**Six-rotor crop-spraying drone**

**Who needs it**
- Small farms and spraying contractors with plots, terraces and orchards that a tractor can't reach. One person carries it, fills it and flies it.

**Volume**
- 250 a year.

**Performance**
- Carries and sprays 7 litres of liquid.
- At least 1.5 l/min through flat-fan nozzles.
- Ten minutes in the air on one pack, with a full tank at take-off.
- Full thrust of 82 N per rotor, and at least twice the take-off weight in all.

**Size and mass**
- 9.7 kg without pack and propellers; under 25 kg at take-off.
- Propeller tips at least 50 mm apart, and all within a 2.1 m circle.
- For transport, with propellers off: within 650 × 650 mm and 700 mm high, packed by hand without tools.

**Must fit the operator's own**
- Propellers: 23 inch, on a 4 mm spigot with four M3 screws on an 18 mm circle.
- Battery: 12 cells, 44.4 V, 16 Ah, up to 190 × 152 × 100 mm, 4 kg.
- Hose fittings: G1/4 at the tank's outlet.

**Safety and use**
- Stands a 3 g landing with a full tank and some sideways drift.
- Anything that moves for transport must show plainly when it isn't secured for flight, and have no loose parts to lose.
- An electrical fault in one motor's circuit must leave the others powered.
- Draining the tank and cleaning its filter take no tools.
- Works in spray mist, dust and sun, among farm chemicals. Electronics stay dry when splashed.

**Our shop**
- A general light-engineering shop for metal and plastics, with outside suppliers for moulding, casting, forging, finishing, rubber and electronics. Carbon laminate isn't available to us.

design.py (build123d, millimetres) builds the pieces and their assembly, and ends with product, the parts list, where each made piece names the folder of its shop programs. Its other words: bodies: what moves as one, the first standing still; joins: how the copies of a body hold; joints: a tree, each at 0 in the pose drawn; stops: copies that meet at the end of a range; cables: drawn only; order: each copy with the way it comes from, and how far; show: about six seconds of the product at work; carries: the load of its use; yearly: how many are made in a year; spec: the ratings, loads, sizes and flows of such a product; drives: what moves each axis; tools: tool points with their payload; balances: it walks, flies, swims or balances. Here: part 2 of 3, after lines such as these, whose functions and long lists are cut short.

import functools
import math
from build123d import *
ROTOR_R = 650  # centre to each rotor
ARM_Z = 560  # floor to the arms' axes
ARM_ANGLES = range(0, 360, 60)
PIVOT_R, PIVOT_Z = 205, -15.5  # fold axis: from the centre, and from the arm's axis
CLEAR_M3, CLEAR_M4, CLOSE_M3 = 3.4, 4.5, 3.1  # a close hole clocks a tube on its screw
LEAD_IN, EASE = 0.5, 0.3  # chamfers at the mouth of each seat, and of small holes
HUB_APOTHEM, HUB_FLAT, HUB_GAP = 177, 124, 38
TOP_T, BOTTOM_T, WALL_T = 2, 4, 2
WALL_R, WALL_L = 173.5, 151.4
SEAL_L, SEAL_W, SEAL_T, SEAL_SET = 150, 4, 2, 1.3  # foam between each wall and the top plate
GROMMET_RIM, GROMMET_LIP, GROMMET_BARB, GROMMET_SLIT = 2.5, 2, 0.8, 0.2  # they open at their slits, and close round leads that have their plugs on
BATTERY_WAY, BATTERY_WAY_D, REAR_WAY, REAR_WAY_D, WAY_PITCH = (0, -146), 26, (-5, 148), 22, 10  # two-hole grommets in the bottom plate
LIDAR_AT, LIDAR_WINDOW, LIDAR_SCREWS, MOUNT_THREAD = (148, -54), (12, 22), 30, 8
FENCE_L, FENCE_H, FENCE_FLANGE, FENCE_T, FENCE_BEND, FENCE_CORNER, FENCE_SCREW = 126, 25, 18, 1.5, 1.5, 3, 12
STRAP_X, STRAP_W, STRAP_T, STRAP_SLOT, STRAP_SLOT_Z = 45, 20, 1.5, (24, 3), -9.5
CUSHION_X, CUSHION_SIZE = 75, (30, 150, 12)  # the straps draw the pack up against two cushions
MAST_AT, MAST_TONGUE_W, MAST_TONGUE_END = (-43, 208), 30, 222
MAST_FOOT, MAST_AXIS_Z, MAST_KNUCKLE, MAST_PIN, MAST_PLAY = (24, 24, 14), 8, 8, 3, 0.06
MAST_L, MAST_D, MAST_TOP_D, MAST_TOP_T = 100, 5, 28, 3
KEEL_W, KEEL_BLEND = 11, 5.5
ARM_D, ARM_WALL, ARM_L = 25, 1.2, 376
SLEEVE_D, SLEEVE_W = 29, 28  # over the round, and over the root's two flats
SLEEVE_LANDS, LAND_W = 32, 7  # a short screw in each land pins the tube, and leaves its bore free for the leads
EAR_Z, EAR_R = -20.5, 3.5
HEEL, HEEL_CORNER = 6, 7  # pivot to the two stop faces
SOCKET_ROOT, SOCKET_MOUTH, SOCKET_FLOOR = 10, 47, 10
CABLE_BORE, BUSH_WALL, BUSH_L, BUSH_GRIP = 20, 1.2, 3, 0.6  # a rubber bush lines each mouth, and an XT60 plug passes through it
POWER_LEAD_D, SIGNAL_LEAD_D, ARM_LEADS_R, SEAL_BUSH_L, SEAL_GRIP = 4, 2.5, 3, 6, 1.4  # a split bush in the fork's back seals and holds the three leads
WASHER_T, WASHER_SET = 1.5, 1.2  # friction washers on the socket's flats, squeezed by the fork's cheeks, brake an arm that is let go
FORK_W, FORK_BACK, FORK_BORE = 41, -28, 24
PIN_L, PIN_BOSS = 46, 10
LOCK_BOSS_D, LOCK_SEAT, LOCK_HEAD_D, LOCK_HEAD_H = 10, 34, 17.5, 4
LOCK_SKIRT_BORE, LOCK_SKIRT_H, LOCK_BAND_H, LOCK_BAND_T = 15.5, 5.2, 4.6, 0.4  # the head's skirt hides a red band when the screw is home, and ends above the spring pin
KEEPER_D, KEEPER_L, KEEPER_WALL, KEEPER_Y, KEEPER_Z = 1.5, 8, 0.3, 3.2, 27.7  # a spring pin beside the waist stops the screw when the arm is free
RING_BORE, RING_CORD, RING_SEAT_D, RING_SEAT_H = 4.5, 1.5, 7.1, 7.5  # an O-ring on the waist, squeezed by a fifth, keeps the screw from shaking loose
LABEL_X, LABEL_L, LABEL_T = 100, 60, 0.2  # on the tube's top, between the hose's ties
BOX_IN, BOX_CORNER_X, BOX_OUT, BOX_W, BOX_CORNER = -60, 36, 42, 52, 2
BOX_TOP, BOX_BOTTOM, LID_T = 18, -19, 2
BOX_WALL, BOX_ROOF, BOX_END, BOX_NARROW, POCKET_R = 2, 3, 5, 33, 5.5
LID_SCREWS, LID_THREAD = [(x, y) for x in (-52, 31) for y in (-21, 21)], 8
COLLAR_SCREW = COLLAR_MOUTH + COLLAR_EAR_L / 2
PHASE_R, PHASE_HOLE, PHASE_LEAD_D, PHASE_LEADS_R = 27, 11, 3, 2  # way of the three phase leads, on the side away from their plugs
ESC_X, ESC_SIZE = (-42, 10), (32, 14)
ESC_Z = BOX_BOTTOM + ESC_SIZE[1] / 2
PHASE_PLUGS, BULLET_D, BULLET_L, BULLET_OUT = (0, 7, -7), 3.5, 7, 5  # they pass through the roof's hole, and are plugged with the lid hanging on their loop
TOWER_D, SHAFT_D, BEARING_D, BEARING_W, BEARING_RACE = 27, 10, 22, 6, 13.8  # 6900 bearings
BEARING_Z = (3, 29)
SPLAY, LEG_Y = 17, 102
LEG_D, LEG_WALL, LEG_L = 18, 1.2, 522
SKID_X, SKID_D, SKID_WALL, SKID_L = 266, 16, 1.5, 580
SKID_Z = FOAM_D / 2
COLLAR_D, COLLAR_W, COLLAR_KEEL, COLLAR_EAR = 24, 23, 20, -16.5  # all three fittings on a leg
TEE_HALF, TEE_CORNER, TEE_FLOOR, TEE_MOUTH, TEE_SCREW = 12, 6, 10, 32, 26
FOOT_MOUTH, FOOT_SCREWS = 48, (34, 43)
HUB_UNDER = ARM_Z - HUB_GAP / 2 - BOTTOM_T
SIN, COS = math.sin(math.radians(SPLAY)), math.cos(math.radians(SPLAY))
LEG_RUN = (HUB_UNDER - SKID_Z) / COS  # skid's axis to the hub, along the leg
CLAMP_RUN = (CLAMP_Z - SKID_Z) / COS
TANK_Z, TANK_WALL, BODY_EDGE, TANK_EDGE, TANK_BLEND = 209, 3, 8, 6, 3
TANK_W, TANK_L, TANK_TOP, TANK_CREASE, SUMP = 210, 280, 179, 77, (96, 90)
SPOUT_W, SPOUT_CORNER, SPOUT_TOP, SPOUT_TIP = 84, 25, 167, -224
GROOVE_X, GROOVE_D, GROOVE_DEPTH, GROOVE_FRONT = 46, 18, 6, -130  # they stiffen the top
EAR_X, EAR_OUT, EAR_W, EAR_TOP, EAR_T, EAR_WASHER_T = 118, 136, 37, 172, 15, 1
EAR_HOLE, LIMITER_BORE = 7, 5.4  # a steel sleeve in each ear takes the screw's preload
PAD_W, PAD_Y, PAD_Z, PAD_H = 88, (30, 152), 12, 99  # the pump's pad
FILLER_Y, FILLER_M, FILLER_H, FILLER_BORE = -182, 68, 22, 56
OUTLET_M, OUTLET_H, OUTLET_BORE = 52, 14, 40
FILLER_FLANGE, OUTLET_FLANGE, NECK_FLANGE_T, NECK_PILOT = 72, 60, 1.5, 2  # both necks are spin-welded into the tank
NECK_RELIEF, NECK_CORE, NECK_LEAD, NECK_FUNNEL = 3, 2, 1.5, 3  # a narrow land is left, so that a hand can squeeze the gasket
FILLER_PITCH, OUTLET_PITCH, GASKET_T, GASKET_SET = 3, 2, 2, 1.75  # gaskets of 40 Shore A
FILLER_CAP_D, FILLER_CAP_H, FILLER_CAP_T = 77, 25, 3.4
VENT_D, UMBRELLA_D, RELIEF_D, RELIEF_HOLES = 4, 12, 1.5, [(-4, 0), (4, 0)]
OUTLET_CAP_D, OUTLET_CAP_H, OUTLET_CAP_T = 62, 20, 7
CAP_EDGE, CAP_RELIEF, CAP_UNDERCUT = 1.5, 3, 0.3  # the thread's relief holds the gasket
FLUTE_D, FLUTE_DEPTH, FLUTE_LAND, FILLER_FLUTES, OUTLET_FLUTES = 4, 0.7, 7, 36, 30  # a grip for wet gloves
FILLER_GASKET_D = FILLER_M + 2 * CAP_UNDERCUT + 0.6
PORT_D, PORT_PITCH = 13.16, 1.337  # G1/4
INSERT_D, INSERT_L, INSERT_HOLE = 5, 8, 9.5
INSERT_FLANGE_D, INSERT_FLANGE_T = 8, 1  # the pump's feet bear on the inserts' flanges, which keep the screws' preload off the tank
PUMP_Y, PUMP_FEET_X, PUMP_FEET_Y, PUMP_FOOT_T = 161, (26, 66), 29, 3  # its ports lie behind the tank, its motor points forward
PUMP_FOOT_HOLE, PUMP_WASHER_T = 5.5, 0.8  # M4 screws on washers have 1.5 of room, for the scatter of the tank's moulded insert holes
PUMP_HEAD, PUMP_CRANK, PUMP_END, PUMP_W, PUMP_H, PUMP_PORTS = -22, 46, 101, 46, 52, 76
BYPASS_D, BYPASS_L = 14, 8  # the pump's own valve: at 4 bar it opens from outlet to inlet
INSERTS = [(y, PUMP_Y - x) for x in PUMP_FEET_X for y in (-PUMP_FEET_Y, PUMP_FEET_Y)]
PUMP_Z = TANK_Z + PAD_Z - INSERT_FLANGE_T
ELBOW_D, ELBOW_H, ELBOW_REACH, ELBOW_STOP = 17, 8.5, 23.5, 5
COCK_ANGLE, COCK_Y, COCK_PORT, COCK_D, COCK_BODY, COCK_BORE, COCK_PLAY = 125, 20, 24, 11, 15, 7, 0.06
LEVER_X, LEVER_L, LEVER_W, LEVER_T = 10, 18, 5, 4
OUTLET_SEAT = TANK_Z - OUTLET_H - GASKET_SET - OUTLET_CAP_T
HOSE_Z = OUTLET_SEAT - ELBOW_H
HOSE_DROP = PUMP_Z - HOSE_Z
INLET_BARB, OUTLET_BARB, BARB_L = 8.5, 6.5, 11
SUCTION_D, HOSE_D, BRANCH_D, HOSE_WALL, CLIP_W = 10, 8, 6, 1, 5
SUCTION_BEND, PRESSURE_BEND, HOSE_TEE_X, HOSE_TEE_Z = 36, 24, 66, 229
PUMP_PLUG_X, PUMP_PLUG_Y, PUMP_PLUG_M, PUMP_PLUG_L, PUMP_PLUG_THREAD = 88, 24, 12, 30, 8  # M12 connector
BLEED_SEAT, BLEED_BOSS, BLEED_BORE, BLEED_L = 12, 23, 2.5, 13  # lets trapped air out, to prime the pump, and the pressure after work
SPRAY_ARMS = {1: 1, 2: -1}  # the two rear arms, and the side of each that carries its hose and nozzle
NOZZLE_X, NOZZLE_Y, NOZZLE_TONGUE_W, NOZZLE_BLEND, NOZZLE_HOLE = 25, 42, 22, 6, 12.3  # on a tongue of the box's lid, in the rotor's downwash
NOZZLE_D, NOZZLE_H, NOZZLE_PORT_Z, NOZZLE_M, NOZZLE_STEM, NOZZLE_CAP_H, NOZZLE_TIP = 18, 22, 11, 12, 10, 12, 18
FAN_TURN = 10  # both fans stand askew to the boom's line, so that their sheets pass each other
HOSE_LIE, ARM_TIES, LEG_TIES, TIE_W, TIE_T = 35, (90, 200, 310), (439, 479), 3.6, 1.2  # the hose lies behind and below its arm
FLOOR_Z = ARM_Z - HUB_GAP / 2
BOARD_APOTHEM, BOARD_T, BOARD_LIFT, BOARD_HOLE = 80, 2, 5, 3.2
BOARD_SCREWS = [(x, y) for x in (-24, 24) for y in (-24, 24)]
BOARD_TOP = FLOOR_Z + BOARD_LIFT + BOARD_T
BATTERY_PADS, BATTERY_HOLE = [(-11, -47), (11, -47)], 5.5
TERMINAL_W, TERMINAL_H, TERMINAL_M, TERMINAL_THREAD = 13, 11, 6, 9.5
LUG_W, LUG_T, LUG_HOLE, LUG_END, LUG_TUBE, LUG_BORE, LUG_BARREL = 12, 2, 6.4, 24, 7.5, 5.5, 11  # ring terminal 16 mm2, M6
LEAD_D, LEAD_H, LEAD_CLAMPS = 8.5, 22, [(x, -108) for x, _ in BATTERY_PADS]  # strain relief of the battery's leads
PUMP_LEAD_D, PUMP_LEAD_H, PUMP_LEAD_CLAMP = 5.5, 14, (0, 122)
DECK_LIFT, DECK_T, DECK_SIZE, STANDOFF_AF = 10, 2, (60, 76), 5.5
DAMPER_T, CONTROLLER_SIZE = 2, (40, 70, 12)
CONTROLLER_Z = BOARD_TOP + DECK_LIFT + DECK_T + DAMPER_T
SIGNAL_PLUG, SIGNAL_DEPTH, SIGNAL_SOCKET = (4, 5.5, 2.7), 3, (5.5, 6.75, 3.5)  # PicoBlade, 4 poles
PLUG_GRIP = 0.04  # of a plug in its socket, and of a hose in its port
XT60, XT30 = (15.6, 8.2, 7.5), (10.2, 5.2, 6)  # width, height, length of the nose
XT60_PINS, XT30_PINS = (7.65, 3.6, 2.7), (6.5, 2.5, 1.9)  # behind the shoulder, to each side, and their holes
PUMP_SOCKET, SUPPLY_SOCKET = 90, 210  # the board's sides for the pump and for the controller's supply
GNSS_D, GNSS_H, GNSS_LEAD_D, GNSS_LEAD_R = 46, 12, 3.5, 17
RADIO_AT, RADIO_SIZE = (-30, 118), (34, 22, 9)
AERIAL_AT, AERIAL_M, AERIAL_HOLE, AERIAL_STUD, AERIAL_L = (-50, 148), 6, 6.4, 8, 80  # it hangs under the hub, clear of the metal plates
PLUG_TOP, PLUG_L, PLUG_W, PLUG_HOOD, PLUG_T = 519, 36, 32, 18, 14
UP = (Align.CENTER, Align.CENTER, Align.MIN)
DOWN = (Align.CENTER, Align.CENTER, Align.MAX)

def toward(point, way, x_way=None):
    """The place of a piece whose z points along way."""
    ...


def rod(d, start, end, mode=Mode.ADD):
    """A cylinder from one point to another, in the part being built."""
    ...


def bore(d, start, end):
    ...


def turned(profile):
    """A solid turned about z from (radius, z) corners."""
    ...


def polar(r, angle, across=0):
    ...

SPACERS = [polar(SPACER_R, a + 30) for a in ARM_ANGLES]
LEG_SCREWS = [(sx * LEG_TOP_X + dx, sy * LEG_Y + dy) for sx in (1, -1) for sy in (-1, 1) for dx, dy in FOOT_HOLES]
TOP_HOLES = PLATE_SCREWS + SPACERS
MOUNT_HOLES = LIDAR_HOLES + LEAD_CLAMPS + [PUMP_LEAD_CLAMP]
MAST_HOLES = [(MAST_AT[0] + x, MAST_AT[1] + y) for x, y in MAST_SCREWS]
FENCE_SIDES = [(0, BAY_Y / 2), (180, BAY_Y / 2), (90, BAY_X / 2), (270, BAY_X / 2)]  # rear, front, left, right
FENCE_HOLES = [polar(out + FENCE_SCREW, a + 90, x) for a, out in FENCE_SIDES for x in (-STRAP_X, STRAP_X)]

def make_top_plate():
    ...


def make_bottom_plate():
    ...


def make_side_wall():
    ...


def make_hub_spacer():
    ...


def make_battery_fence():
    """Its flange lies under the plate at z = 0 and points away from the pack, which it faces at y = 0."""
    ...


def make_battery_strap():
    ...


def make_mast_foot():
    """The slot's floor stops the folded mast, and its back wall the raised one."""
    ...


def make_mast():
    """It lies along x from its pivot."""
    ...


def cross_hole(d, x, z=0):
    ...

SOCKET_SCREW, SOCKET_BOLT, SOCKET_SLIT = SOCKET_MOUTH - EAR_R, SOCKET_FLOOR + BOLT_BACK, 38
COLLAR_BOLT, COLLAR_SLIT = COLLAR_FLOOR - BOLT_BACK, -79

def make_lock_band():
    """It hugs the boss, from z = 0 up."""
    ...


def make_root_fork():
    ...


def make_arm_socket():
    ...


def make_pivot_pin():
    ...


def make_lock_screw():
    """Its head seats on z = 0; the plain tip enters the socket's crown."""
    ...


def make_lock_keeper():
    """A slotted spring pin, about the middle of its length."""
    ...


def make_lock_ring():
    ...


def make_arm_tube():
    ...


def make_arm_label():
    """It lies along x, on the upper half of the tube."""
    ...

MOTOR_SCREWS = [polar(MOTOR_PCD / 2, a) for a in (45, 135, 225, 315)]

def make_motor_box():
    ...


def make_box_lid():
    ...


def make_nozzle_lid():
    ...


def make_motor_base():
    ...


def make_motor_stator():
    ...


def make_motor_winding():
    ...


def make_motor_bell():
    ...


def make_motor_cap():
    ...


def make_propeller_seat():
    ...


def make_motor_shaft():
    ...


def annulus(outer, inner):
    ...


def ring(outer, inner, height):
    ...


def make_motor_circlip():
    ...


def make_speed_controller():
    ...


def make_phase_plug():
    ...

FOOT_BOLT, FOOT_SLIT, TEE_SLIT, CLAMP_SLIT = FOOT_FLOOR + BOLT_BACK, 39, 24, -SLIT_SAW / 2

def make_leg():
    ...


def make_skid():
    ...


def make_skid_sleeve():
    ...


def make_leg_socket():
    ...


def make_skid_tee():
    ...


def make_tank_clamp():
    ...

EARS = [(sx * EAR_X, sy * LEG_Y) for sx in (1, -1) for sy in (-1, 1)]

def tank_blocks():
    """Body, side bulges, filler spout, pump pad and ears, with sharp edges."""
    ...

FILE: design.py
def softened(block, inset, edge=TANK_EDGE):
    """A block drawn in by inset, with its edges rounded."""
    with BuildPart(mode=Mode.PRIVATE) as soft:
        add(block)
        if inset:
            offset(amount=-inset, kind=Kind.INTERSECTION)
        sharp = [e for e in soft.edges() if abs(e.tangent_at(0).Z) < 0.99 or e.center().Y > SPOUT_TIP + 2 * SPOUT_CORNER]
        fillet(sharp, edge - inset)
    return soft.part


def strap_groove(inset):
    """A round-nosed bar along y, from the groove's front end out past the tank's tail."""
    with BuildPart(mode=Mode.PRIVATE) as bar:
        with BuildSketch():
            with Locations((0, GROOVE_FRONT - inset)):
                SlotOverall(TANK_L + 2 * GROOVE_D, GROOVE_D + 2 * inset, rotation=90, align=(Align.MIN, Align.CENTER))
            Rectangle(GROOVE_D * 2, 3 * TANK_L, align=(Align.MIN, Align.CENTER), mode=Mode.INTERSECT)
        revolve(axis=Axis.Y)
    return bar.part


@functools.cache
def tank_form(inset=0):
    """The tank's outside as the mould gives it, or with inset the room within its wall."""
    body, *bulges = tank_blocks()
    with BuildPart(mode=Mode.PRIVATE) as form:
        add(softened(body, inset, BODY_EDGE))
        for k, block in enumerate(bulges):
            add(softened(block, inset))
            if blend := inset + (TANK_BLEND if k < 3 else 0):
                fillet(form.edges(Select.NEW), blend)
        with Locations(*[Location((x, 0, TANK_TOP + GROOVE_D / 2 - GROOVE_DEPTH), (0, -90, 0)) for x in (-GROOVE_X, GROOVE_X)]):
            add(strap_groove(inset), mode=Mode.SUBTRACT)
        fillet(form.edges(Select.NEW), TANK_EDGE - inset)
        for x, y in EARS:  # pins of the mould, round which the wall closes
            bore(EAR_HOLE + 2 * inset, (x, y, EAR_TOP), (x, y, EAR_TOP - EAR_T))
        with Locations(*[(x, y, PAD_Z) for x, y in INSERTS]):
            add(insert_pin(inset), mode=Mode.SUBTRACT)
    return form.part


def insert_pin(inset):
    with BuildPart(mode=Mode.PRIVATE) as pin:
        Cylinder(INSERT_D / 2 + inset, INSERT_HOLE + inset, align=UP)
        if inset:
            fillet(pin.edges().group_by(Axis.Z)[-1], inset)
    return pin.part


def make_tank():
    with BuildPart() as tank:
        add(tank_form())
        add(tank_form(TANK_WALL), mode=Mode.SUBTRACT)
        bore(FILLER_BORE + 2 * NECK_PILOT, (0, FILLER_Y, SPOUT_TOP), (0, FILLER_Y, SPOUT_TOP - 2 * TANK_WALL))
        bore(OUTLET_BORE + 2 * NECK_PILOT, (0, 0, 0), (0, 0, 2 * TANK_WALL))
    return tank.part


def neck(thread, height, hole, flange):
    """Its flange lies on the tank at z = 0, and its pilot in the tank's wall."""
    r, core, pilot, runout = thread / 2, thread / 2 - NECK_CORE, hole / 2 + NECK_PILOT, NECK_FLANGE_T + NECK_RELIEF
    return turned([
        (hole / 2, -TANK_WALL), (pilot, -TANK_WALL), (pilot, 0), (flange / 2, 0), (flange / 2, NECK_FLANGE_T), (core, NECK_FLANGE_T), (core, runout), (r, runout),
        (r, height - NECK_LEAD), (r - NECK_LEAD, height), (hole / 2 + NECK_FUNNEL, height), (hole / 2, height - NECK_FUNNEL),
    ])


def make_filler_neck():
    return neck(FILLER_M, FILLER_H, FILLER_BORE, FILLER_FLANGE)


def make_outlet_neck():
    return neck(OUTLET_M, OUTLET_H, OUTLET_BORE, OUTLET_FLANGE)


def flutes(d, count):
    return [polar((d + FLUTE_D) / 2 - FLUTE_DEPTH, 360 * k / count) for k in range(count)]


def screw_cap(d, height, top, thread, hole, flute_count, relief_holes=()):
    """Its outer face lies on z = 0, the skirt points up."""
    r, relief = thread / 2, thread / 2 + CAP_UNDERCUT
    with BuildPart() as cap:
        add(turned([
            (hole / 2, 0), (d / 2 - CAP_EDGE, 0), (d / 2, CAP_EDGE), (d / 2, height - LEAD_IN), (d / 2 - LEAD_IN, height), (r, height),
            (r, top + CAP_RELIEF), (relief, top + CAP_RELIEF), (relief, top), (hole / 2, top),
        ]))
        with Locations(*flutes(d, flute_count)):
            Cylinder(FLUTE_D / 2, height - FLUTE_LAND, align=UP, mode=Mode.SUBTRACT)
        for x, y in relief_holes:
            bore(RELIEF_D, (x, y, 0), (x, y, top))
    return cap.part


def make_filler_cap():
    return screw_cap(FILLER_CAP_D, FILLER_CAP_H, FILLER_CAP_T, FILLER_M, VENT_D, FILLER_FLUTES, RELIEF_HOLES)


def make_outlet_cap():
    return screw_cap(OUTLET_CAP_D, OUTLET_CAP_H, OUTLET_CAP_T, OUTLET_M, PORT_D, OUTLET_FLUTES)


def make_vent_valve():
    """Buttoned into the filler cap: its duckbill lets air in, and its umbrella lets it out of the relief holes at 0.03 bar"""
    stem, inside, brim = VENT_D / 2 + 0.2, FILLER_CAP_T, UMBRELLA_D / 2
    return turned([(1, -1), (stem, -1), (brim, -0.4), (brim, 0), (stem, 0), (stem, inside), (stem + 0.5, inside), (stem - 0.4, inside + 1.5), (1.3, inside + 6), (0.8, inside + 6), (1, inside)])


def make_filler_gasket():
    return ring(FILLER_GASKET_D, FILLER_BORE, GASKET_T)


def make_outlet_gasket():
    return ring(OUTLET_M, OUTLET_BORE, GASKET_T)


def make_strainer():
    """A mesh thimble that stands on the outlet cap; the gasket grips its flange."""
    with BuildPart() as strainer:
        Cylinder(OUTLET_BORE / 2 + 0.4, 1.5, align=UP)
        Cylinder(12, 20, align=UP)
        Cylinder(11.4, 19.4, align=UP, mode=Mode.SUBTRACT)
        with Locations((0, 0, 10)), PolarLocations(12, 12):
            Box(3, 3.5, 15, mode=Mode.SUBTRACT)  # windows, for the mesh
    return strainer.part


# ================================================================ spray gear
PUMP_AXIS = -PUMP_H / 2


def make_pump():
    """It hangs from its feet on z = 0: valve head, crankcase and motor along x, barbs along y."""
    with BuildPart() as pump:
        with BuildSketch(Plane.YZ.offset(PUMP_HEAD)):
            with Locations((0, PUMP_AXIS)):
                RectangleRounded(PUMP_W, PUMP_H, 7)
        extrude(amount=PUMP_CRANK - PUMP_HEAD)
        rod(PUMP_W - 2, (PUMP_CRANK, 0, PUMP_AXIS), (PUMP_END, 0, PUMP_AXIS))
        chamfer(pump.edges().group_by(Axis.X)[-1], 2)
        with BuildSketch():
            with Locations(*[(x, 0) for x in PUMP_FEET_X]):
                SlotCenterToCenter(2 * PUMP_FEET_Y, 11, rotation=90)
                with Locations((0, -PUMP_FEET_Y), (0, PUMP_FEET_Y)):
                    Circle(PUMP_FOOT_HOLE / 2, mode=Mode.SUBTRACT)
        extrude(amount=-PUMP_FOOT_T)
        with Locations((PUMP_FEET_X[1], 0, 0)):
            Box(11, 20, 6, align=DOWN)
        port = lambda y: (0, y, -HOSE_DROP)
        rod(SUCTION_D + 3, port(BARB_L - PUMP_PORTS / 2), port(PUMP_PORTS / 2 - BARB_L))
        rod(BYPASS_D, (PUMP_HEAD, 0, PUMP_AXIS), (PUMP_HEAD - BYPASS_L, 0, PUMP_AXIS))
        for side, barb, way_d in ((-1, INLET_BARB, COCK_BORE), (1, OUTLET_BARB, 4.5)):
            rod(barb, port(0), port(side * PUMP_PORTS / 2))
            bore(way_d, port(0), port(side * PUMP_PORTS / 2))
        rod(PUMP_PLUG_M, (PUMP_PLUG_X, 0, PUMP_AXIS), (PUMP_PLUG_X, PUMP_PLUG_Y + PUMP_PLUG_THREAD, PUMP_AXIS))
        bore(20, (PUMP_FEET_X[0] - 8, 0, PUMP_AXIS), (PUMP_FEET_X[0] + 8, 0, PUMP_AXIS))  # room of the eccentric
        bore(6.1, (PUMP_FEET_X[0], 0, PUMP_AXIS), (PUMP_END, 0, PUMP_AXIS))
        bore(27, (PUMP_CRANK + 9.9, 0, PUMP_AXIS), (PUMP_END - 14.9, 0, PUMP_AXIS))
    return pump.part


def make_pump_rotor():
    with BuildPart() as rotor:
        rod(6, (PUMP_FEET_X[0] - 5, 0, PUMP_AXIS), (PUMP_END - 2, 0, PUMP_AXIS))
        rod(26, (PUMP_CRANK + 10, 0, PUMP_AXIS), (PUMP_END - 15, 0, PUMP_AXIS))
        rod(15, (PUMP_FEET_X[0] - 5, 0, PUMP_AXIS + 1.5), (PUMP_FEET_X[0] + 5, 0, PUMP_AXIS + 1.5))  # eccentric
    return rotor.part


def make_pump_connector():
    """Its coupling nut's mouth lies on z = 0. The cable runs through its gland to the pump's pins; the contacts aren't drawn"""
    r, nut, gland = PUMP_PLUG_M / 2, PUMP_PLUG_THREAD, PUMP_LEAD_D / 2
    return turned([(r, 0), (r + 1.5, 0), (r + 1.5, nut + 4), (r + 1, nut + 4), (r + 1, PUMP_PLUG_L - 8), (r - 1.5, PUMP_PLUG_L), (gland, PUMP_PLUG_L), (gland, nut), (r, nut)])


def push_in_port(hose, centre, way):
    """A push-in port with its release collar, from the fitting's centre outward."""
    at = lambda s: Vector(centre) + Vector(way) * s
    rod(hose + 6, at(0), at(ELBOW_REACH - 2.5))
    rod(hose + 2, at(0), at(ELBOW_REACH))
    rod(hose + 4, at(ELBOW_REACH - 1.4), at(ELBOW_REACH))
    bore(hose - PLUG_GRIP, at(ELBOW_STOP), at(ELBOW_REACH))


def make_outlet_elbow():
    """A swivel banjo with a cock and a push-in port along y: its ring seats on z = 0, the hollow G1/4 bolt points up."""
    at = lambda x, y, z=0: (x, y, z - ELBOW_H)
    lug, beside = (COCK_D + COCK_BODY) / 4 + 0.2, LEVER_W / 2 + 0.5
    with BuildPart() as elbow:
        Cylinder(ELBOW_D / 2, 2 * ELBOW_H, align=DOWN)
        chamfer(elbow.edges().group_by(Axis.Z)[0], 0.4)
        rod(PORT_D, (0, 0, 0), (0, 0, OUTLET_CAP_T))
        rod(COCK_BORE + 5, at(0, 0), at(0, COCK_PORT))
        rod(COCK_BODY, at(1 - LEVER_X, COCK_Y), at(LEVER_X, COCK_Y))
        push_in_port(SUCTION_D, at(0, COCK_PORT), (0, 1, 0))
        with Locations(at(LEVER_X, COCK_Y + lug, beside), at(LEVER_X, COCK_Y - beside, -lug)):
            Box(LEVER_T, 1, 1)  # the lever's two stops
        hexagon(6, -2 * ELBOW_H, 2.8, Mode.SUBTRACT)
        bore(COCK_BORE + 1.5, (0, 0, OUTLET_CAP_T), at(0, 0, -4.2))
        bore(COCK_BORE, at(0, 0), at(0, COCK_PORT + ELBOW_REACH))
        bore(COCK_D + COCK_PLAY, at(-COCK_BORE, COCK_Y), at(LEVER_X, COCK_Y))
    return elbow.part


def make_outlet_cock():
    """The plug, along x. Its lever lies along the hose when it is open, and points down when it is shut."""
    with BuildPart() as plug:
        rod(COCK_D, (-COCK_BORE, 0, 0), (LEVER_X + LEVER_T, 0, 0))
        with Locations((LEVER_X, 0, 0)):
            Box(LEVER_T, LEVER_L, LEVER_W, align=(Align.MIN, Align.MIN, Align.CENTER))
        cross_hole(COCK_BORE, 0)
    return plug.part


def make_hose_tee():
    with BuildPart() as tee:
        Box(9, 16, 16)
        for side in (-1, 1):
            push_in_port(BRANCH_D, (0, 0, 0), (side, 0, 0))
        rod(HOSE_D + 6, (0, -7, 0), (0, 2.5 - ELBOW_REACH, 0))
        rod(HOSE_D + 4, (0, -7, 0), (0, -ELBOW_REACH, 0))
        bore(HOSE_D - PLUG_GRIP, (0, -ELBOW_STOP, 0), (0, -ELBOW_REACH, 0))
        bore(4.4, (0, 0, 0), (0, -ELBOW_REACH, 0))
        bore(4, (-ELBOW_REACH, 0, 0), (ELBOW_REACH, 0, 0))
        rod(9, (0, 0, -BLEED_SEAT), (0, 0, -BLEED_BOSS))
        rod(4, (0, 0, -BLEED_SEAT - 1), (0, -HOSE_D - 4, -BLEED_SEAT - 1))
        bore(BLEED_BORE, (0, 0, 0), (0, 0, -BLEED_BOSS))
        bore(5, (0, 0, -BLEED_SEAT), (0, 0, -BLEED_BOSS))
        bore(1.5, (0, 0, -BLEED_SEAT - 1), (0, -HOSE_D - 4, -BLEED_SEAT - 1))  # the spout points at the ground, away from the hand
    return tee.part


def make_air_release_screw():
    """Its nose shuts the tee's seat on z = 0."""
    return turned([(0, 0), (2, 0), (2, -2), (2.5, -2.5), (2.5, -BLEED_L), (5, -BLEED_L), (5, -BLEED_L - 4), (0, -BLEED_L - 4)])


def make_nozzle_body():
    """It stands on z = 0 with its stem through the lid: the anti-drip valve on top, the port toward -x."""
    r, port = NOZZLE_D / 2, (0, 0, NOZZLE_PORT_Z)
    with BuildPart() as body:
        add(turned([(0, -NOZZLE_STEM), (NOZZLE_M / 2, -NOZZLE_STEM), (NOZZLE_M / 2, 0), (r, 0), (r, NOZZLE_H - 1), (r - 1, NOZZLE_H), (0, NOZZLE_H)]))
        push_in_port(BRANCH_D, port, (-1, 0, 0))
        bore(4, port, (-ELBOW_REACH, 0, NOZZLE_PORT_Z))
        bore(4.6, (0, 0, NOZZLE_PORT_Z + 3), (0, 0, -NOZZLE_STEM))
    return body.part


def make_nozzle_cap():
    """It clamps the lid from below, at z = 0, and holds the fan tip."""
    r, floor = NOZZLE_D / 2, LID_T - NOZZLE_STEM - 1
    with BuildPart() as cap:
        add(turned([(NOZZLE_M / 2, 0), (r, 0), (r, -NOZZLE_CAP_H), (5, -NOZZLE_CAP_H - 1), (4, -NOZZLE_TIP), (0.5, -NOZZLE_TIP), (0.5, 3 - NOZZLE_TIP), (2.3, 3 - NOZZLE_TIP), (2.3, floor), (NOZZLE_M / 2, floor)]))
        with Locations((0, 0, -NOZZLE_TIP)):
            Box(10, 1.4, 3, mode=Mode.SUBTRACT)  # the slot that spreads the fan
    return cap.part


BARB_ROOT = PUMP_PORTS / 2 - BARB_L


def hose(d, bend, *corners):
    with BuildPart() as piece:
        with BuildLine() as run:
            FilletPolyline(*corners, radius=bend)
        sweep(Plane(origin=corners[0], z_dir=Vector(corners[1]) - Vector(corners[0])) * annulus(d, d - 2 * HOSE_WALL), run.wire())
    return piece.part


def make_suction_hose():
    """From the cock, where a collet lets it go, round to the pump's inlet."""
    corner = (PUMP_Y / math.tan(math.radians(COCK_ANGLE)), PUMP_Y)
    return hose(SUCTION_D, SUCTION_BEND, polar(COCK_PORT + ELBOW_STOP, COCK_ANGLE), corner, (-BARB_ROOT, PUMP_Y))


def make_pressure_hose():
    return hose(HOSE_D, PRESSURE_BEND, (BARB_ROOT, 0, 0), (HOSE_TEE_X, 0, 0), (HOSE_TEE_X, 0, HOSE_TEE_Z - ELBOW_STOP - HOSE_Z))


def tie_loop(tube_d, grown):
    """Round a tube, and a hose on its +x side."""
    reach = (tube_d + BRANCH_D) / 2
    lean = math.degrees(math.acos((tube_d - BRANCH_D) / 2 / reach))
    (x0, y0), (x1, y1) = polar(tube_d / 2 + grown, lean), polar(BRANCH_D / 2 + grown, lean)
    with BuildSketch() as loop:
        Circle(tube_d / 2 + grown)
        Polygon((x0, y0), (x0, -y0), (reach + x1, -y1), (reach + x1, y1), align=None)
        with Locations((reach, 0)):
            Circle(BRANCH_D / 2 + grown)
    return loop.sketch


def hose_tie(tube_d):
    with BuildPart() as tie:
        extrude(tie_loop(tube_d, TIE_T), TIE_W / 2, both=True)
        with Locations((tube_d / 2 + BRANCH_D, 0, 0)):
            Box(4.6, 6.4, 6.2, align=(Align.MIN, Align.CENTER, Align.CENTER))  # head
        extrude(tie_loop(tube_d, 0), TIE_W, both=True, mode=Mode.SUBTRACT)
    return tie.part


def hose_clip(d):
    with BuildPart() as clip:
        add(ring(d + 1, d - PLUG_GRIP, CLIP_W))
        with Locations((d / 2, 0, 0)):
            Box(2.5, 3, CLIP_W, align=(Align.MIN, Align.CENTER, Align.MIN))  # the pinched ear
    return clip.part


# ================================================================ electrics
def make_power_board():
    with BuildPart() as board:
        with BuildSketch():
            RegularPolygon(BOARD_APOTHEM, 12, major_radius=False, rotation=15)
            with Locations(*BOARD_SCREWS):
                Circle(BOARD_HOLE / 2, mode=Mode.SUBTRACT)
            with Locations(*BATTERY_PADS):
                Circle(BATTERY_HOLE / 2, mode=Mode.SUBTRACT)
            for angles, (back, side, hole) in ((ARM_ANGLES, XT60_PINS), ([PUMP_SOCKET], XT30_PINS)):
                with Locations(*[polar(BOARD_APOTHEM - back, a, y) for a in angles for y in (-side, side)]):
                    Circle(hole / 2, mode=Mode.SUBTRACT)
        extrude(amount=BOARD_T)
    return board.part


def deck_outline():
    with BuildSketch() as deck:
        RectangleRounded(*DECK_SIZE, 6)
    return deck.sketch


def make_controller_deck():
    with BuildPart() as deck:
        with BuildSketch():
            add(deck_outline())
            with Locations(*BOARD_SCREWS):
                Circle(CLEAR_M3 / 2, mode=Mode.SUBTRACT)
        extrude(amount=DECK_T)
    return deck.part


def keyed_section(width, height):
    """An XT plug's section in y and z, with two corners cut off as its key."""
    with BuildSketch(mode=Mode.PRIVATE) as section:
        Rectangle(width, height)
        chamfer(section.vertices().group_by(Axis.X)[0], height / 4)
    return Plane.YZ * section.sketch


def xt_socket(width, height, nose, back, side, hole):
    """It lies on the board with its shoulder on x = 0 and its nose toward +x."""
    with BuildPart() as socket:
        Box(10, width, height, align=(Align.MAX, Align.CENTER, Align.MIN))
        with Locations((-back, -side, 0), (-back, side, 0)):
            Cylinder(hole / 2 - 0.1, BOARD_T + 1, align=DOWN)
        extrude(Pos(0, 0, height / 2) * keyed_section(width - 1.8, height - 1.8), nose, dir=(1, 0, 0))
    return socket.part


def xt_plug(width, height, nose):
    with BuildPart() as plug:
        extrude(Pos(0, 0, height / 2) * keyed_section(width, height), 3 * nose, dir=(1, 0, 0))
        extrude(Pos(0, 0, height / 2) * keyed_section(width - 1.8 - PLUG_GRIP, height - 1.8 - PLUG_GRIP), nose, dir=(1, 0, 0), mode=Mode.SUBTRACT)
    return plug.part


# Sockets of the flight controller: place on its side, and the way each faces. Six motors, then pump, satellite receiver, radio, power board, range finder.
SIGNAL_PORTS = [(x * CONTROLLER_SIZE[0] / 2, y, 0 if x > 0 else 180) for x, y in ((1, 0), (1, 14), (-1, 14), (-1, 0), (-1, -14), (1, -14))]
SIGNAL_PORTS += [(x, y * CONTROLLER_SIZE[1] / 2, 90 * y) for x, y in ((0, 1), (11, 1), (-11, 1), (-11, -1), (11, -1))]
SIGNAL_POCKET = (2 * SIGNAL_DEPTH, SIGNAL_PLUG[1] - PLUG_GRIP, SIGNAL_PLUG[2] - PLUG_GRIP)
SIGNAL_Z, SUPPLY_Z = CONTROLLER_SIZE[2] / 2, SIGNAL_SOCKET[2] / 2


def make_flight_controller():
    with BuildPart() as case:
        with BuildSketch():
            RectangleRounded(*CONTROLLER_SIZE[:2], 3)
        extrude(amount=CONTROLLER_SIZE[2])
        chamfer(case.edges().group_by(Axis.Z)[-1], 1)
        with Locations(*[Location((x, y, SIGNAL_Z), a) for x, y, a in SIGNAL_PORTS]):
            Box(*SIGNAL_POCKET, mode=Mode.SUBTRACT)
    return case.part


def block(length, width, height, corner=2):
    with BuildPart() as piece:
        with BuildSketch():
            RectangleRounded(length, width, corner)
        extrude(amount=height)
    return piece.part


def make_signal_plug():
    with BuildPart() as plug:
        with Locations((-SIGNAL_DEPTH, 0, 0)):
            Box(*SIGNAL_PLUG, align=(Align.MIN, Align.CENTER, Align.CENTER))
    return plug.part


def make_supply_socket():
    with BuildPart() as socket:
        Box(*SIGNAL_SOCKET, align=(Align.MAX, Align.CENTER, Align.MIN))
        with Locations((0, 0, SUPPLY_Z)):
            Box(*SIGNAL_POCKET, mode=Mode.SUBTRACT)
    return socket.part


def make_satellite_receiver():
    with BuildPart() as puck:
        Cylinder(GNSS_D / 2, GNSS_H, align=UP)
        fillet(puck.edges().group_by(Axis.Z)[-1], 4)
        Cylinder(5, GNSS_H + 1, align=UP)  # arming button
    return puck.part


def make_aerial():
    """Its shoulder lies under the plate at z = 0."""
    r = AERIAL_M / 2
    return turned([(0, -AERIAL_L), (r - 1, -AERIAL_L), (r, 1 - AERIAL_L), (r + 2, -12), (r + 2, 0), (r, 0), (r, AERIAL_STUD), (0, AERIAL_STUD)])


def make_range_finder():
    """It stands on the bottom plate and looks down through its window."""
    with BuildPart() as lidar:
        add(block(16, LIDAR_SCREWS + 8, 13))
        for y in (-5, 5):
            rod(8, (0, y, 0), (0, y, -BOTTOM_T))  # lenses
        for y in (-LIDAR_SCREWS / 2, LIDAR_SCREWS / 2):
            bore(3, (0, y, 0), (0, y, MOUNT_THREAD))
    return lidar.part


def make_battery_terminal():
    """A brass block whose spigot is soldered into the board."""
    with BuildPart() as terminal:
        add(block(TERMINAL_W, TERMINAL_W, TERMINAL_H, 1))
        Cylinder(BATTERY_HOLE / 2 - 0.1, BOARD_T + 1, align=DOWN)
        bore(TERMINAL_M, (0, 0, TERMINAL_H), (0, 0, TERMINAL_H - TERMINAL_THREAD))
    return terminal.part


def make_battery_lug():
    """Its palm lies on z = 0; the lead leaves along x."""
    barrel, end = [(x, 0, LUG_TUBE / 2) for x in (LUG_END - LUG_BARREL, LUG_END)]
    with BuildPart() as lug:
        with BuildSketch():
            with Locations((LUG_W / 2 - 1, 0)):
                SlotOverall(2 * LUG_W - 2, LUG_W)
            Circle(LUG_HOLE / 2, mode=Mode.SUBTRACT)
        extrude(amount=LUG_T)
        rod(LUG_TUBE, barrel, end)
        bore(LUG_BORE, barrel, end)
    return lug.part


def lead_clamp(d, height):
    with BuildPart() as clamp:
        Cylinder(4, height, align=UP)
        rod(d + 3.5, (0, -5, height), (0, 5, height))
        bore(d, (0, -5, height), (0, 5, height))
        bore(3, (0, 0, 0), (0, 0, MOUNT_THREAD))
    return clamp.part


def make_battery_plug():
    """It hangs from z = 0, mouth down."""
    with BuildPart() as plug:
        with BuildSketch():
            RectangleRounded(PLUG_HOOD, PLUG_T - 2, 4)
        with BuildSketch(Plane.XY.offset(-PLUG_L / 2)):
            RectangleRounded(PLUG_W, PLUG_T, 4)
        loft()
        extrude(plug.faces().sort_by(Axis.Z)[0], PLUG_L / 2)
        with Locations((0, 0, -PLUG_L)):
            Box(PLUG_W - 5, PLUG_T - 4, 12, align=UP, mode=Mode.SUBTRACT)
        for x in (-7, 7):
            rod(9, (x, 0, 1 - PLUG_L), (x, 0, 12 - PLUG_L))  # contacts
        with Locations((0, -PLUG_T / 2, -PLUG_L), (0, PLUG_T / 2, -PLUG_L)):
            Box(1.5, 1.6, PLUG_L, align=UP, mode=Mode.SUBTRACT)  # key between the poles
    return plug.part


def lead_ways(r, leads):
    """Holes for leads on a circle, each slit to the outside."""
    for k, d in enumerate(leads):
        with Locations(Rot(0, 0, 360 * k / len(leads))), Locations((r, 0)):
            Cylinder(d / 2, HUB_GAP, mode=Mode.SUBTRACT)
            Box(HUB_GAP, GROMMET_SLIT, HUB_GAP, align=(Align.MIN, Align.CENTER, Align.CENTER), mode=Mode.SUBTRACT)


def split_grommet(hole, *leads):
    """Its flange lies on z = 0; the tapered nose springs out under the plate."""
    flange, waist, barb = hole / 2 + GROMMET_RIM, hole / 2, hole / 2 + GROMMET_BARB
    nose = -BOTTOM_T - 1.5 * GROMMET_LIP
    with BuildPart() as grommet:
        add(turned([(0, nose), (waist - GROMMET_BARB, nose), (barb, -BOTTOM_T - 0.5), (barb, -BOTTOM_T), (waist, -BOTTOM_T), (waist, 0), (flange, 0), (flange - 1, GROMMET_LIP), (0, GROMMET_LIP)]))
        lead_ways(WAY_PITCH / 2, leads)
    return grommet.part


def bush_profile(hole, length, inner, grip):
    """Its flange lies on z = 0; the sleeve is squeezed into the hole."""
    sleeve, flange = (hole + grip) / 2, hole / 2 + BUSH_WALL
    return [(inner, -length), (sleeve - grip, -length), (sleeve, grip - length), (sleeve, 0), (flange, 0), (flange, BUSH_WALL), (inner, BUSH_WALL)]


def make_arm_bush():
    return turned(bush_profile(CABLE_BORE, BUSH_L, CABLE_BORE / 2 - BUSH_WALL, BUSH_GRIP))


def split_bush(hole, length, grip, r, *leads):
    with BuildPart() as bush:
        add(turned(bush_profile(hole, length, 0, grip)))
        lead_ways(r, leads)
    return bush.part


# ================================================================ fasteners
def hexagon(across, start, height, mode=Mode.ADD):
    with BuildPart(mode=Mode.PRIVATE) as prism:
        with BuildSketch(Plane.XY.offset(start)):
            RegularPolygon(across / 2, 6, major_radius=False)
        extrude(amount=height)
    add(prism.part, mode=mode)


@functools.cache
def button_screw(m, length):
    """ISO 7380."""
    r, k = {3: 2.85, 4: 3.8, 6: 5.25}[m], 0.55 * m
    with BuildPart() as screw:
        with BuildSketch(Plane.XZ):
            with BuildLine():
                Polyline((0.39 * m, k), (0, k), (0, -length), (0.39 * m, -length), (m / 2, 0.12 * m - length), (m / 2, 0), (r, 0), (r, 0.15 * k))
                ThreePointArc((r, 0.15 * k), (0.7 * m, 0.68 * k), (0.39 * m, k))
            make_face()
        revolve(axis=Axis.Z)
        hexagon({3: 2, 4: 2.5, 6: 4}[m], k, -0.6 * k, Mode.SUBTRACT)
    return screw.part


@functools.cache
def cap_screw(m, length):
    """ISO 4762."""
    r = {3: 2.75, 4: 3.5}[m]
    with BuildPart() as screw:
        add(turned([(0, -length), (0.39 * m, -length), (m / 2, 0.12 * m - length), (m / 2, 0), (r, 0), (r, 0.9 * m), (r - 0.1 * m, m), (0, m)]))
        hexagon({3: 2.5, 4: 3}[m], m, -0.55 * m, Mode.SUBTRACT)
    return screw.part

def lock_nut(m):
    """ISO 10511."""
    across, height = {3: 5.5, 4: 7}[m], m + 1
    with BuildPart() as nut:
        hexagon(across, 0, 0.8 * m)
        add(turned([(0, 0), (0.47 * across, 0), (0.47 * across, 0.8 * m), (0.4 * across, height), (0, height)]))
        bore(m, (0, 0, 0), (0, 0, height))
    return nut.part


def make_aerial_nut():
    """ISO 4035."""
    with BuildPart() as nut:
        hexagon(10, 0, 3)
        bore(AERIAL_M, (0, 0, 0), (0, 0, 3))
    return nut.part


def make_tank_insert():
    """Its flange lies on the tank at z = 0."""
    body, flange = INSERT_D / 2, INSERT_FLANGE_D / 2
    return turned([(2, -INSERT_L), (body, -INSERT_L), (body, 0), (flange, 0), (flange, INSERT_FLANGE_T), (2, INSERT_FLANGE_T)])


def make_deck_standoff():
    with BuildPart() as standoff:
        Cylinder(0.59 * STANDOFF_AF, DECK_LIFT, align=UP)
        chamfer(standoff.edges().filter_by(GeomType.CIRCLE), 0.08 * STANDOFF_AF)
        with BuildSketch():
            RegularPolygon(STANDOFF_AF / 2, 6, major_radius=False, rotation=30)
        extrude(amount=DECK_LIFT, mode=Mode.INTERSECT)
        bore(3, (0, 0, 0), (0, 0, DECK_LIFT))
    return standoff.part


# ================================================================ places
X, Y, Z = Vector(1, 0, 0), Vector(0, 1, 0), Vector(0, 0, 1)
ARMS = [Location((0, 0, ARM_Z), a) for a in ARM_ANGLES]
ROOTS = [arm * Pos(PIVOT_R, 0, 0) for arm in ARMS]
BOXES = [arm * Pos(ROTOR_R, 0, 0) for arm in ARMS]
MOTORS = [box * Pos(0, 0, BOX_TOP) for box in BOXES]
SIDES = [Rot(0, 0, 0), Rot(0, 0, 180)]
LEGS = [side * Location(Plane(origin=(SKID_X, y, SKID_Z), x_dir=(-SIN, 0, COS), z_dir=(-COS, 0, -SIN))) for side in SIDES for y in (-LEG_Y, LEG_Y)]  # x runs up the leg
TEES = [leg * Rot(turn, 0, 0) for leg, turn in zip(LEGS, (-90, 90, -90, 90))]  # ears toward the skid's ends
FEET = [leg * Pos(LEG_RUN, 0, 0) * Rot(0, 0, 180) for leg in LEGS]  # ears outward
CLAMPS = [leg * Pos(CLAMP_RUN, 0, 0) for leg in LEGS]
SKIDS = [side * Location(Plane(origin=(SKID_X, -SKID_L / 2, SKID_Z), x_dir=Y, z_dir=(-SIN, 0, COS))) for side in SIDES]
SOCKETS = [Location((0, 0, BOARD_TOP), a) * Pos(BOARD_APOTHEM, 0, 0) for a in (*ARM_ANGLES, PUMP_SOCKET, SUPPLY_SOCKET)]
SIGNAL_PLUGS = [Location((x, y, CONTROLLER_Z + SIGNAL_Z), a) for x, y, a in SIGNAL_PORTS] + [SOCKETS[7] * Pos(0, 0, SUPPLY_Z)]
TANK = Pos(0, 0, TANK_Z)
PUMP = Location((0, PUMP_Y, PUMP_Z), -90)
ELBOW = Location((0, 0, OUTLET_SEAT), COCK_ANGLE - 90)
COCK = ELBOW * Pos(0, COCK_Y, -ELBOW_H)
HOSE_TEE = Location((HOSE_TEE_X, PUMP_Y, HOSE_TEE_Z), (90, 0, 0))
CLIPS = [toward((s * (BARB_ROOT + (BARB_L - CLIP_W) / 2), PUMP_Y, HOSE_Z), X * s, Y) for s in (-1, 1)]
LIDS = {k: box * Pos(0, 0, BOX_BOTTOM - LID_T) for k, box in enumerate(BOXES) if k not in SPRAY_ARMS}
NOZZLE_LIDS = [BOXES[k] * Pos(0, 0, BOX_BOTTOM - LID_T / 2) * Rot(90 - 90 * s, 0, 0) * Pos(0, 0, -LID_T / 2) for k, s in SPRAY_ARMS.items()]  # one is turned over
NOZZLES = [BOXES[k] * Pos(NOZZLE_X, s * NOZZLE_Y, BOX_BOTTOM) for k, s in SPRAY_ARMS.items()]
NOZZLE_CAPS = [Location(nozzle.position - Z * LID_T, FAN_TURN) for nozzle in NOZZLES]
TIES_ON_ARMS = [ROOTS[k] * toward((x, 0, 0), X, (Y * s).rotate(Axis.X, -s * HOSE_LIE)) for k, s in SPRAY_ARMS.items() for x in ARM_TIES]
TIES_ON_LEGS = [LEGS[k] * toward((x, 0, 0), X, Y * s) for k, s in SPRAY_ARMS.items() for x in LEG_TIES]  # the rear legs
FENCES = [Location((0, 0, HUB_UNDER), a) * Pos(0, out, 0) for a, out in FENCE_SIDES]
MAST = Pos(*MAST_AT, FLOOR_Z + MAST_AXIS_Z)
LUGS = [Location((x, y, BOARD_TOP + TERMINAL_H), -90) for x, y in BATTERY_PADS]
PUMP_CONNECTOR = PUMP * toward((PUMP_PLUG_X, PUMP_PLUG_Y, PUMP_AXIS), Y)
FILLER_RIM = TANK_Z + SPOUT_TOP + FILLER_H
DECK_Z = BOARD_TOP + DECK_LIFT
TOP_Z = ARM_Z + HUB_GAP / 2


def on(frames, *places):
    return [frame * place for frame in frames for place in places]


def flat(points, z, way=Z):
    return [toward((x, y, z), way) for x, y in points]


def clamp_screws(xs, z):
    return [toward((x, KEEL_W / 2, z), Y) for x in xs]


def across(x, width, side, z=0):
    """A head or nut on one side of a sleeve."""
    return toward((x, side * width / 2, z), Y * side)


if __name__ == "__main__":
    fork, socket, pin, lock, arm_tube, box, lid = make_root_fork(), make_arm_socket(), make_pivot_pin(), make_lock_screw(), make_arm_tube(), make_motor_box(), make_box_lid()
    base, stator, winding, bell, cap, seat, shaft, circlip = make_motor_base(), make_motor_stator(), make_motor_winding(), make_motor_bell(), make_motor_cap(), make_propeller_seat(), make_motor_shaft(), make_motor_circlip()
    outer_race, inner_race, controller = ring(BEARING_D, BEARING_RACE + 0.1, BEARING_W), ring(BEARING_RACE, SHAFT_D, BEARING_W), make_speed_controller()
    wall, spacer, leg, skid, sleeve, foot, tee, clamp = make_side_wall(), make_hub_spacer(), make_leg(), make_skid(), make_skid_sleeve(), make_leg_socket(), make_skid_tee(), make_tank_clamp()
    nut_m3, washer_m4, friction_washer, insert, limiter = lock_nut(3), ring(12, 4.3, EAR_WASHER_T), ring(12, 6.4, WASHER_T), make_tank_insert(), ring(EAR_HOLE, LIMITER_BORE, EAR_T)
    board_spacer, standoff, signal_plug, arm_socket, arm_plug = ring(6, 3.2, BOARD_LIFT), make_deck_standoff(), make_signal_plug(), xt_socket(*XT60, *XT60_PINS), xt_plug(*XT60)
    nozzle_lid, nozzle_body, nozzle_cap, arm_tie, leg_tie = make_nozzle_lid(), make_nozzle_body(), make_nozzle_cap(), hose_tie(ARM_D), hose_tie(LEG_D)
    fork_bush, phase_bush = split_bush(FORK_BORE, SEAL_BUSH_L, SEAL_GRIP, ARM_LEADS_R, SIGNAL_LEAD_D, POWER_LEAD_D, POWER_LEAD_D), split_bush(PHASE_HOLE, BUSH_L, BUSH_GRIP, PHASE_LEADS_R, *[PHASE_LEAD_D] * 3)
    arm_bush, phase_plug, lock_ring, keeper, seal = make_arm_bush(), make_phase_plug(), make_lock_ring(), make_lock_keeper(), block(SEAL_W, SEAL_L, SEAL_T, 0.5)
    fence, strap, cushion, terminal, lug, battery_clamp = make_battery_fence(), make_battery_strap(), block(*CUSHION_SIZE), make_battery_terminal(), make_battery_lug(), lead_clamp(LEAD_D, LEAD_H)
    lock_band, arm_label = make_lock_band(), make_arm_label()
    assembly = Compound(children=[
        Pos(0, 0, HUB_UNDER) * make_bottom_plate(),  # Bottom plate
        Pos(0, 0, TOP_Z) * make_top_plate(),  # Top plate
        *[arm * Rot(0, 0, 30) * toward((WALL_R - WALL_T / 2, 0, -HUB_GAP / 2), X, Y) * wall for arm in ARMS],  # Side wall
        *[arm * Rot(0, 0, 30) * Pos(WALL_R, 0, HUB_GAP / 2 - SEAL_T) * seal for arm in ARMS],  # Wall seal
        *[at * spacer for at in flat(SPACERS, FLOOR_Z)],  # Hub spacer
        *[at * button_screw(3, 8) for at in flat(TOP_HOLES, TOP_Z + TOP_T)],  # Top screw
        *[at * button_screw(3, 10) for at in flat(TOP_HOLES, HUB_UNDER, -Z)],  # Bottom screw
        *[at * fence for at in FENCES],  # Battery fence
        *[at * button_screw(3, 10) for at in flat(FENCE_HOLES, HUB_UNDER - FENCE_T, -Z)],  # Fence screw
        *[at * nut_m3 for at in flat(FENCE_HOLES, FLOOR_Z)],  # Fence nut
        *[Pos(x, 0, HUB_UNDER) * strap for x in (-STRAP_X, STRAP_X)],  # Battery strap
        *[Pos(x, 0, HUB_UNDER - CUSHION_SIZE[2]) * cushion for x in (-CUSHION_X, CUSHION_X)],  # Battery cushion
        *[at * fork for at in ROOTS],  # Root fork
        *[at * fork_bush for at in on(ROOTS, toward((FORK_BACK, 0, 0), -X, Z))],  # Fork bush
        *[at * pin for at in on(ROOTS, toward((0, -PIN_L / 2, PIVOT_Z), Y))],  # Pivot pin
        *[at * button_screw(4, 5) for at in on(ROOTS, *[across(0, PIN_L, s, PIVOT_Z) for s in (-1, 1)])],  # Pivot screw
        *[at * friction_washer for at in on(ROOTS, *[across(0, SLEEVE_W, s, PIVOT_Z) for s in (-1, 1)])],  # Pivot washer
        *[at * lock for at in on(ROOTS, Pos(0, 0, LOCK_SEAT))],  # Lock screw
        *[at * lock_ring for at in on(ROOTS, Pos(0, 0, LOCK_SEAT - RING_CORD / 2 - EASE))],  # Lock ring
        *[at * keeper for at in on(ROOTS, toward((0, KEEPER_Y, KEEPER_Z), X, Y))],  # Lock keeper
        *[at * lock_band for at in on(ROOTS, Pos(0, 0, LOCK_SEAT - EASE - LOCK_BAND_H))],  # Lock band
        *[at * socket for at in ROOTS],  # Arm socket
        *[at * arm_tube for at in on(ROOTS, Pos(SOCKET_FLOOR, 0, 0))],  # Arm tube
        *[at * arm_label for at in on(ROOTS, Pos(LABEL_X, 0, 0))],  # Arm label
        *[at * box for at in BOXES],  # Motor box
        *[at * cap_screw(3, 10) for at in on(ROOTS, *clamp_screws([SOCKET_SCREW], EAR_Z)) + on(BOXES, *clamp_screws([COLLAR_SCREW], EAR_Z))],  # Arm clamp screw
        *[at * button_screw(3, 5) for at in on(ROOTS, *[across(SOCKET_BOLT, SLEEVE_LANDS, s) for s in (-1, 1)]) + on(BOXES, *[across(COLLAR_BOLT, SLEEVE_LANDS, s) for s in (-1, 1)])],  # Arm bolt
        *[at * arm_bush for at in on(ROOTS, toward((-HEEL, 0, 0), -X)) + on(BOXES, toward((BOX_IN + BOX_END, 0, 0), X))],  # Arm bush
        *[at * phase_bush for at in on(BOXES, toward((-PHASE_R, 0, BOX_TOP - BOX_ROOF), -Z, X))],  # Phase bush
        *[at * lid for at in LIDS.values()],  # Box lid
        *[at * nozzle_lid for at in NOZZLE_LIDS],  # Nozzle lid
        *[at * cap_screw(3, 8) for at in on(BOXES, *flat(LID_SCREWS, BOX_BOTTOM - LID_T, -Z))],  # Lid screw
        *[at * controller for at in on(BOXES, Pos(sum(ESC_X) / 2, 0, BOX_BOTTOM))],  # Speed controller
        *[at * phase_plug for at in on(BOXES, *[toward((ESC_X[1], y, ESC_Z), X) for y in PHASE_PLUGS])],  # Phase plug
        *[at * button_screw(4, 8) for at in on(BOXES, *flat(MOTOR_SCREWS, BOX_TOP - BOX_ROOF, -Z))],  # Motor screw
        *[at * base for at in MOTORS],  # Motor base
        *[at * stator for at in MOTORS],  # Motor stator
        *[at * winding for at in MOTORS],  # Motor winding
        *[at * outer_race for at in on(MOTORS, *[Pos(0, 0, z) for z in BEARING_Z])],  # Motor bearing outer ring
        *[at * inner_race for at in on(MOTORS, *[Pos(0, 0, z) for z in BEARING_Z])],  # Motor bearing inner ring
        *[at * shaft for at in MOTORS],  # Motor shaft
        *[at * circlip for at in on(MOTORS, Pos(0, 0, BEARING_Z[0] - 1))],  # Motor circlip
        *[at * bell for at in MOTORS],  # Motor bell
        *[at * cap for at in MOTORS],  # Motor cap
        *[at * seat for at in MOTORS],  # Propeller seat
        *[at * foot for at in FEET],  # Leg socket
        *[at * button_screw(3, 10) for at in flat(LEG_SCREWS, FLOOR_Z)],  # Leg socket screw
        *[at * leg for at in on(LEGS, Pos(TEE_FLOOR, 0, 0))],  # Leg
        *[at * tee for at in TEES],  # Skid tee
        *[at * clamp for at in CLAMPS],  # Tank clamp
        *[at * button_screw(3, 4) for at in on(CLAMPS, across(0, COLLAR_W, 1))],  # Locating screw
        *[at * skid for at in SKIDS],  # Skid
        *[at * sleeve for at in on(SKIDS, toward((0, 0, 0), X), toward((SKID_L, 0, 0), -X))],  # Skid sleeve
        *[at * cap_screw(3, 10) for at in on(FEET, *clamp_screws(FOOT_SCREWS, COLLAR_EAR)) + on(CLAMPS, *clamp_screws([0], COLLAR_EAR)) + on(TEES, *clamp_screws([TEE_SCREW], COLLAR_EAR))],  # Leg clamp screw
        *[at * button_screw(3, 30) for at in on(FEET, across(FOOT_BOLT, COLLAR_W, 1)) + on(TEES, across(0, COLLAR_W, 1))],  # Leg bolt
        *[at * nut_m3 for at in on(FEET, across(FOOT_BOLT, COLLAR_W, -1)) + on(TEES, across(0, COLLAR_W, -1))],  # Leg nut
        TANK * make_tank(),  # Tank
        TANK * Pos(0, FILLER_Y, SPOUT_TOP) * make_filler_neck(),  # Filler neck
        TANK * toward((0, 0, 0), -Z) * make_outlet_neck(),  # Outlet neck
        *[at * limiter for at in flat(EARS, TANK_Z + EAR_TOP - EAR_T)],  # Ear sleeve
        *[at * washer_m4 for at in flat(EARS, TANK_Z + EAR_TOP - EAR_T, -Z)],  # Tank washer
        *[at * cap_screw(4, 25) for at in flat(EARS, TANK_Z + EAR_TOP - EAR_T - EAR_WASHER_T, -Z)],  # Tank screw
        toward((0, FILLER_Y, FILLER_RIM + GASKET_SET + FILLER_CAP_T), -Z) * make_filler_cap(),  # Filler cap
        toward((0, FILLER_Y, FILLER_RIM + GASKET_SET + FILLER_CAP_T), -Z) * make_vent_valve(),  # Vent valve
        toward((0, FILLER_Y, FILLER_RIM + GASKET_SET), -Z) * make_filler_gasket(),  # Filler gasket
        Pos(0, 0, OUTLET_SEAT) * make_outlet_cap(),  # Outlet cap
        Pos(0, 0, OUTLET_SEAT + OUTLET_CAP_T) * make_outlet_gasket(),  # Outlet gasket
        Pos(0, 0, OUTLET_SEAT + OUTLET_CAP_T) * make_strainer(),  # Strainer
        ELBOW * make_outlet_elbow(),  # Outlet elbow
        COCK * make_outlet_cock(),  # Outlet cock
        *[at * insert for at in flat(INSERTS, TANK_Z + PAD_Z, -Z)],  # Tank insert
        PUMP * make_pump(),  # Pump
        PUMP * make_pump_rotor(),  # Pump rotor
        PUMP_CONNECTOR * make_pump_connector(),  # Pump connector
        *[at * ring(9, 4.3, PUMP_WASHER_T) for at in flat(INSERTS, PUMP_Z - PUMP_FOOT_T, -Z)],  # Pump washer
        *[at * cap_screw(4, 10) for at in flat(INSERTS, PUMP_Z - PUMP_FOOT_T - PUMP_WASHER_T, -Z)],  # Pump screw
        Pos(0, 0, HOSE_Z) * make_suction_hose(),  # Suction hose
        Pos(0, PUMP_Y, HOSE_Z) * make_pressure_hose(),  # Pressure hose
        CLIPS[0] * hose_clip(SUCTION_D),  # Suction clip
        CLIPS[1] * hose_clip(HOSE_D),  # Pressure clip
        HOSE_TEE * make_hose_tee(),  # Hose tee
        HOSE_TEE * Pos(0, 0, -BLEED_SEAT) * make_air_release_screw(),  # Air release screw
        *[at * nozzle_body for at in NOZZLES],  # Nozzle
        *[at * nozzle_cap for at in NOZZLE_CAPS],  # Nozzle cap
        *[at * arm_tie for at in TIES_ON_ARMS],  # Arm tie
        *[at * leg_tie for at in TIES_ON_LEGS],  # Leg tie
        Pos(0, 0, BOARD_TOP - BOARD_T) * make_power_board(),  # Power board
        *[at * board_spacer for at in flat(BOARD_SCREWS, FLOOR_Z)],  # Board spacer
        *[at * button_screw(3, 16) for at in flat(BOARD_SCREWS, HUB_UNDER, -Z)],  # Board screw
        *[at * standoff for at in flat(BOARD_SCREWS, BOARD_TOP)],  # Deck standoff
        *[at * arm_socket for at in SOCKETS[:6]],  # Motor power socket
        *[at * arm_plug for at in SOCKETS[:6]],  # Motor power plug
        SOCKETS[6] * xt_socket(*XT30, *XT30_PINS),  # Pump socket
        SOCKETS[6] * xt_plug(*XT30),  # Pump plug
        Pos(0, 0, DECK_Z) * make_controller_deck(),  # Controller deck
        *[at * button_screw(3, 6) for at in flat(BOARD_SCREWS, DECK_Z + DECK_T)],  # Deck screw
        Pos(0, 0, DECK_Z + DECK_T) * block(CONTROLLER_SIZE[0] - 4, CONTROLLER_SIZE[1] - 10, DAMPER_T),  # Damping pad
        Pos(0, 0, CONTROLLER_Z) * make_flight_controller(),  # Flight controller
        SOCKETS[7] * make_supply_socket(),  # Supply socket
        *[at * signal_plug for at in SIGNAL_PLUGS],  # Signal plug
        Pos(*MAST_AT, FLOOR_Z) * make_mast_foot(),  # Mast foot
        MAST * make_mast(),  # Mast
        *[at * button_screw(3, 10) for at in flat(MAST_HOLES, HUB_UNDER, -Z)],  # Mast screw
        MAST * toward((MAST_L, 0, 0), X) * make_satellite_receiver(),  # Satellite receiver
        Pos(*RADIO_AT, FLOOR_Z) * block(*RADIO_SIZE),  # Radio receiver
        Pos(*AERIAL_AT, HUB_UNDER) * make_aerial(),  # Aerial
        Pos(*AERIAL_AT, FLOOR_Z) * make_aerial_nut(),  # Aerial nut
        Pos(*LIDAR_AT, FLOOR_Z) * make_range_finder(),  # Range finder
        *[at * terminal for at in flat(BATTERY_PADS, BOARD_TOP)],  # Battery terminal
        *[at * lug for at in LUGS],  # Battery lug
        *[at * button_screw(TERMINAL_M, 10) for at in on(LUGS, Pos(0, 0, LUG_T))],  # Terminal screw
        *[Pos(x, y, FLOOR_Z) * battery_clamp for x, y in LEAD_CLAMPS],  # Lead clamp
        Pos(*PUMP_LEAD_CLAMP, FLOOR_Z) * lead_clamp(PUMP_LEAD_D, PUMP_LEAD_H),  # Pump lead clamp
        *[at * button_screw(3, 10) for at in flat(MOUNT_HOLES, HUB_UNDER, -Z)],  # Mount screw
        Pos(*BATTERY_WAY, FLOOR_Z) * split_grommet(BATTERY_WAY_D, LEAD_D, LEAD_D),  # Battery grommet
        Pos(*REAR_WAY, FLOOR_Z) * split_grommet(REAR_WAY_D, PUMP_LEAD_D, GNSS_LEAD_D),  # Rear grommet
        Pos(*BATTERY_WAY, PLUG_TOP) * make_battery_plug(),  # Battery plug
    ])


# ================================================================ product
SIX, FOUR = range(6), range(4)
MOTOR = "brushless outrunner motor 7218, 170 KV, 12S, 1600 W, 54 A peak"
PUMP_UNIT = "diaphragm pump with brushless motor and controller, for 12 to 14 cells, 60 W, 5 l/min, 3.5 bar, bypass valve set to 4 bar, speed and dry-run signal, IP67"
COCK_UNIT = "swivel elbow with a quarter-turn cock for water, G1/4 to 10 mm push-in, with its seals, 10 bar"
MAST_UNIT = "folding mast for a satellite receiver, 100 long, with a friction hinge that clicks in upright"
TEE_UNIT = "push-in reducing tee with air release screw, 8 mm to 2 x 6 mm hose, 10 bar"
MOTOR_FIXED = (("Motor base", 1), ("Motor stator", 1), ("Motor winding", 1), ("Motor bearing outer ring", 2))
MOTOR_TURNING = (("Motor bearing inner ring", 2), ("Motor shaft", 1), ("Motor circlip", 1), ("Motor bell", 1), ("Motor cap", 1), ("Propeller seat", 1))
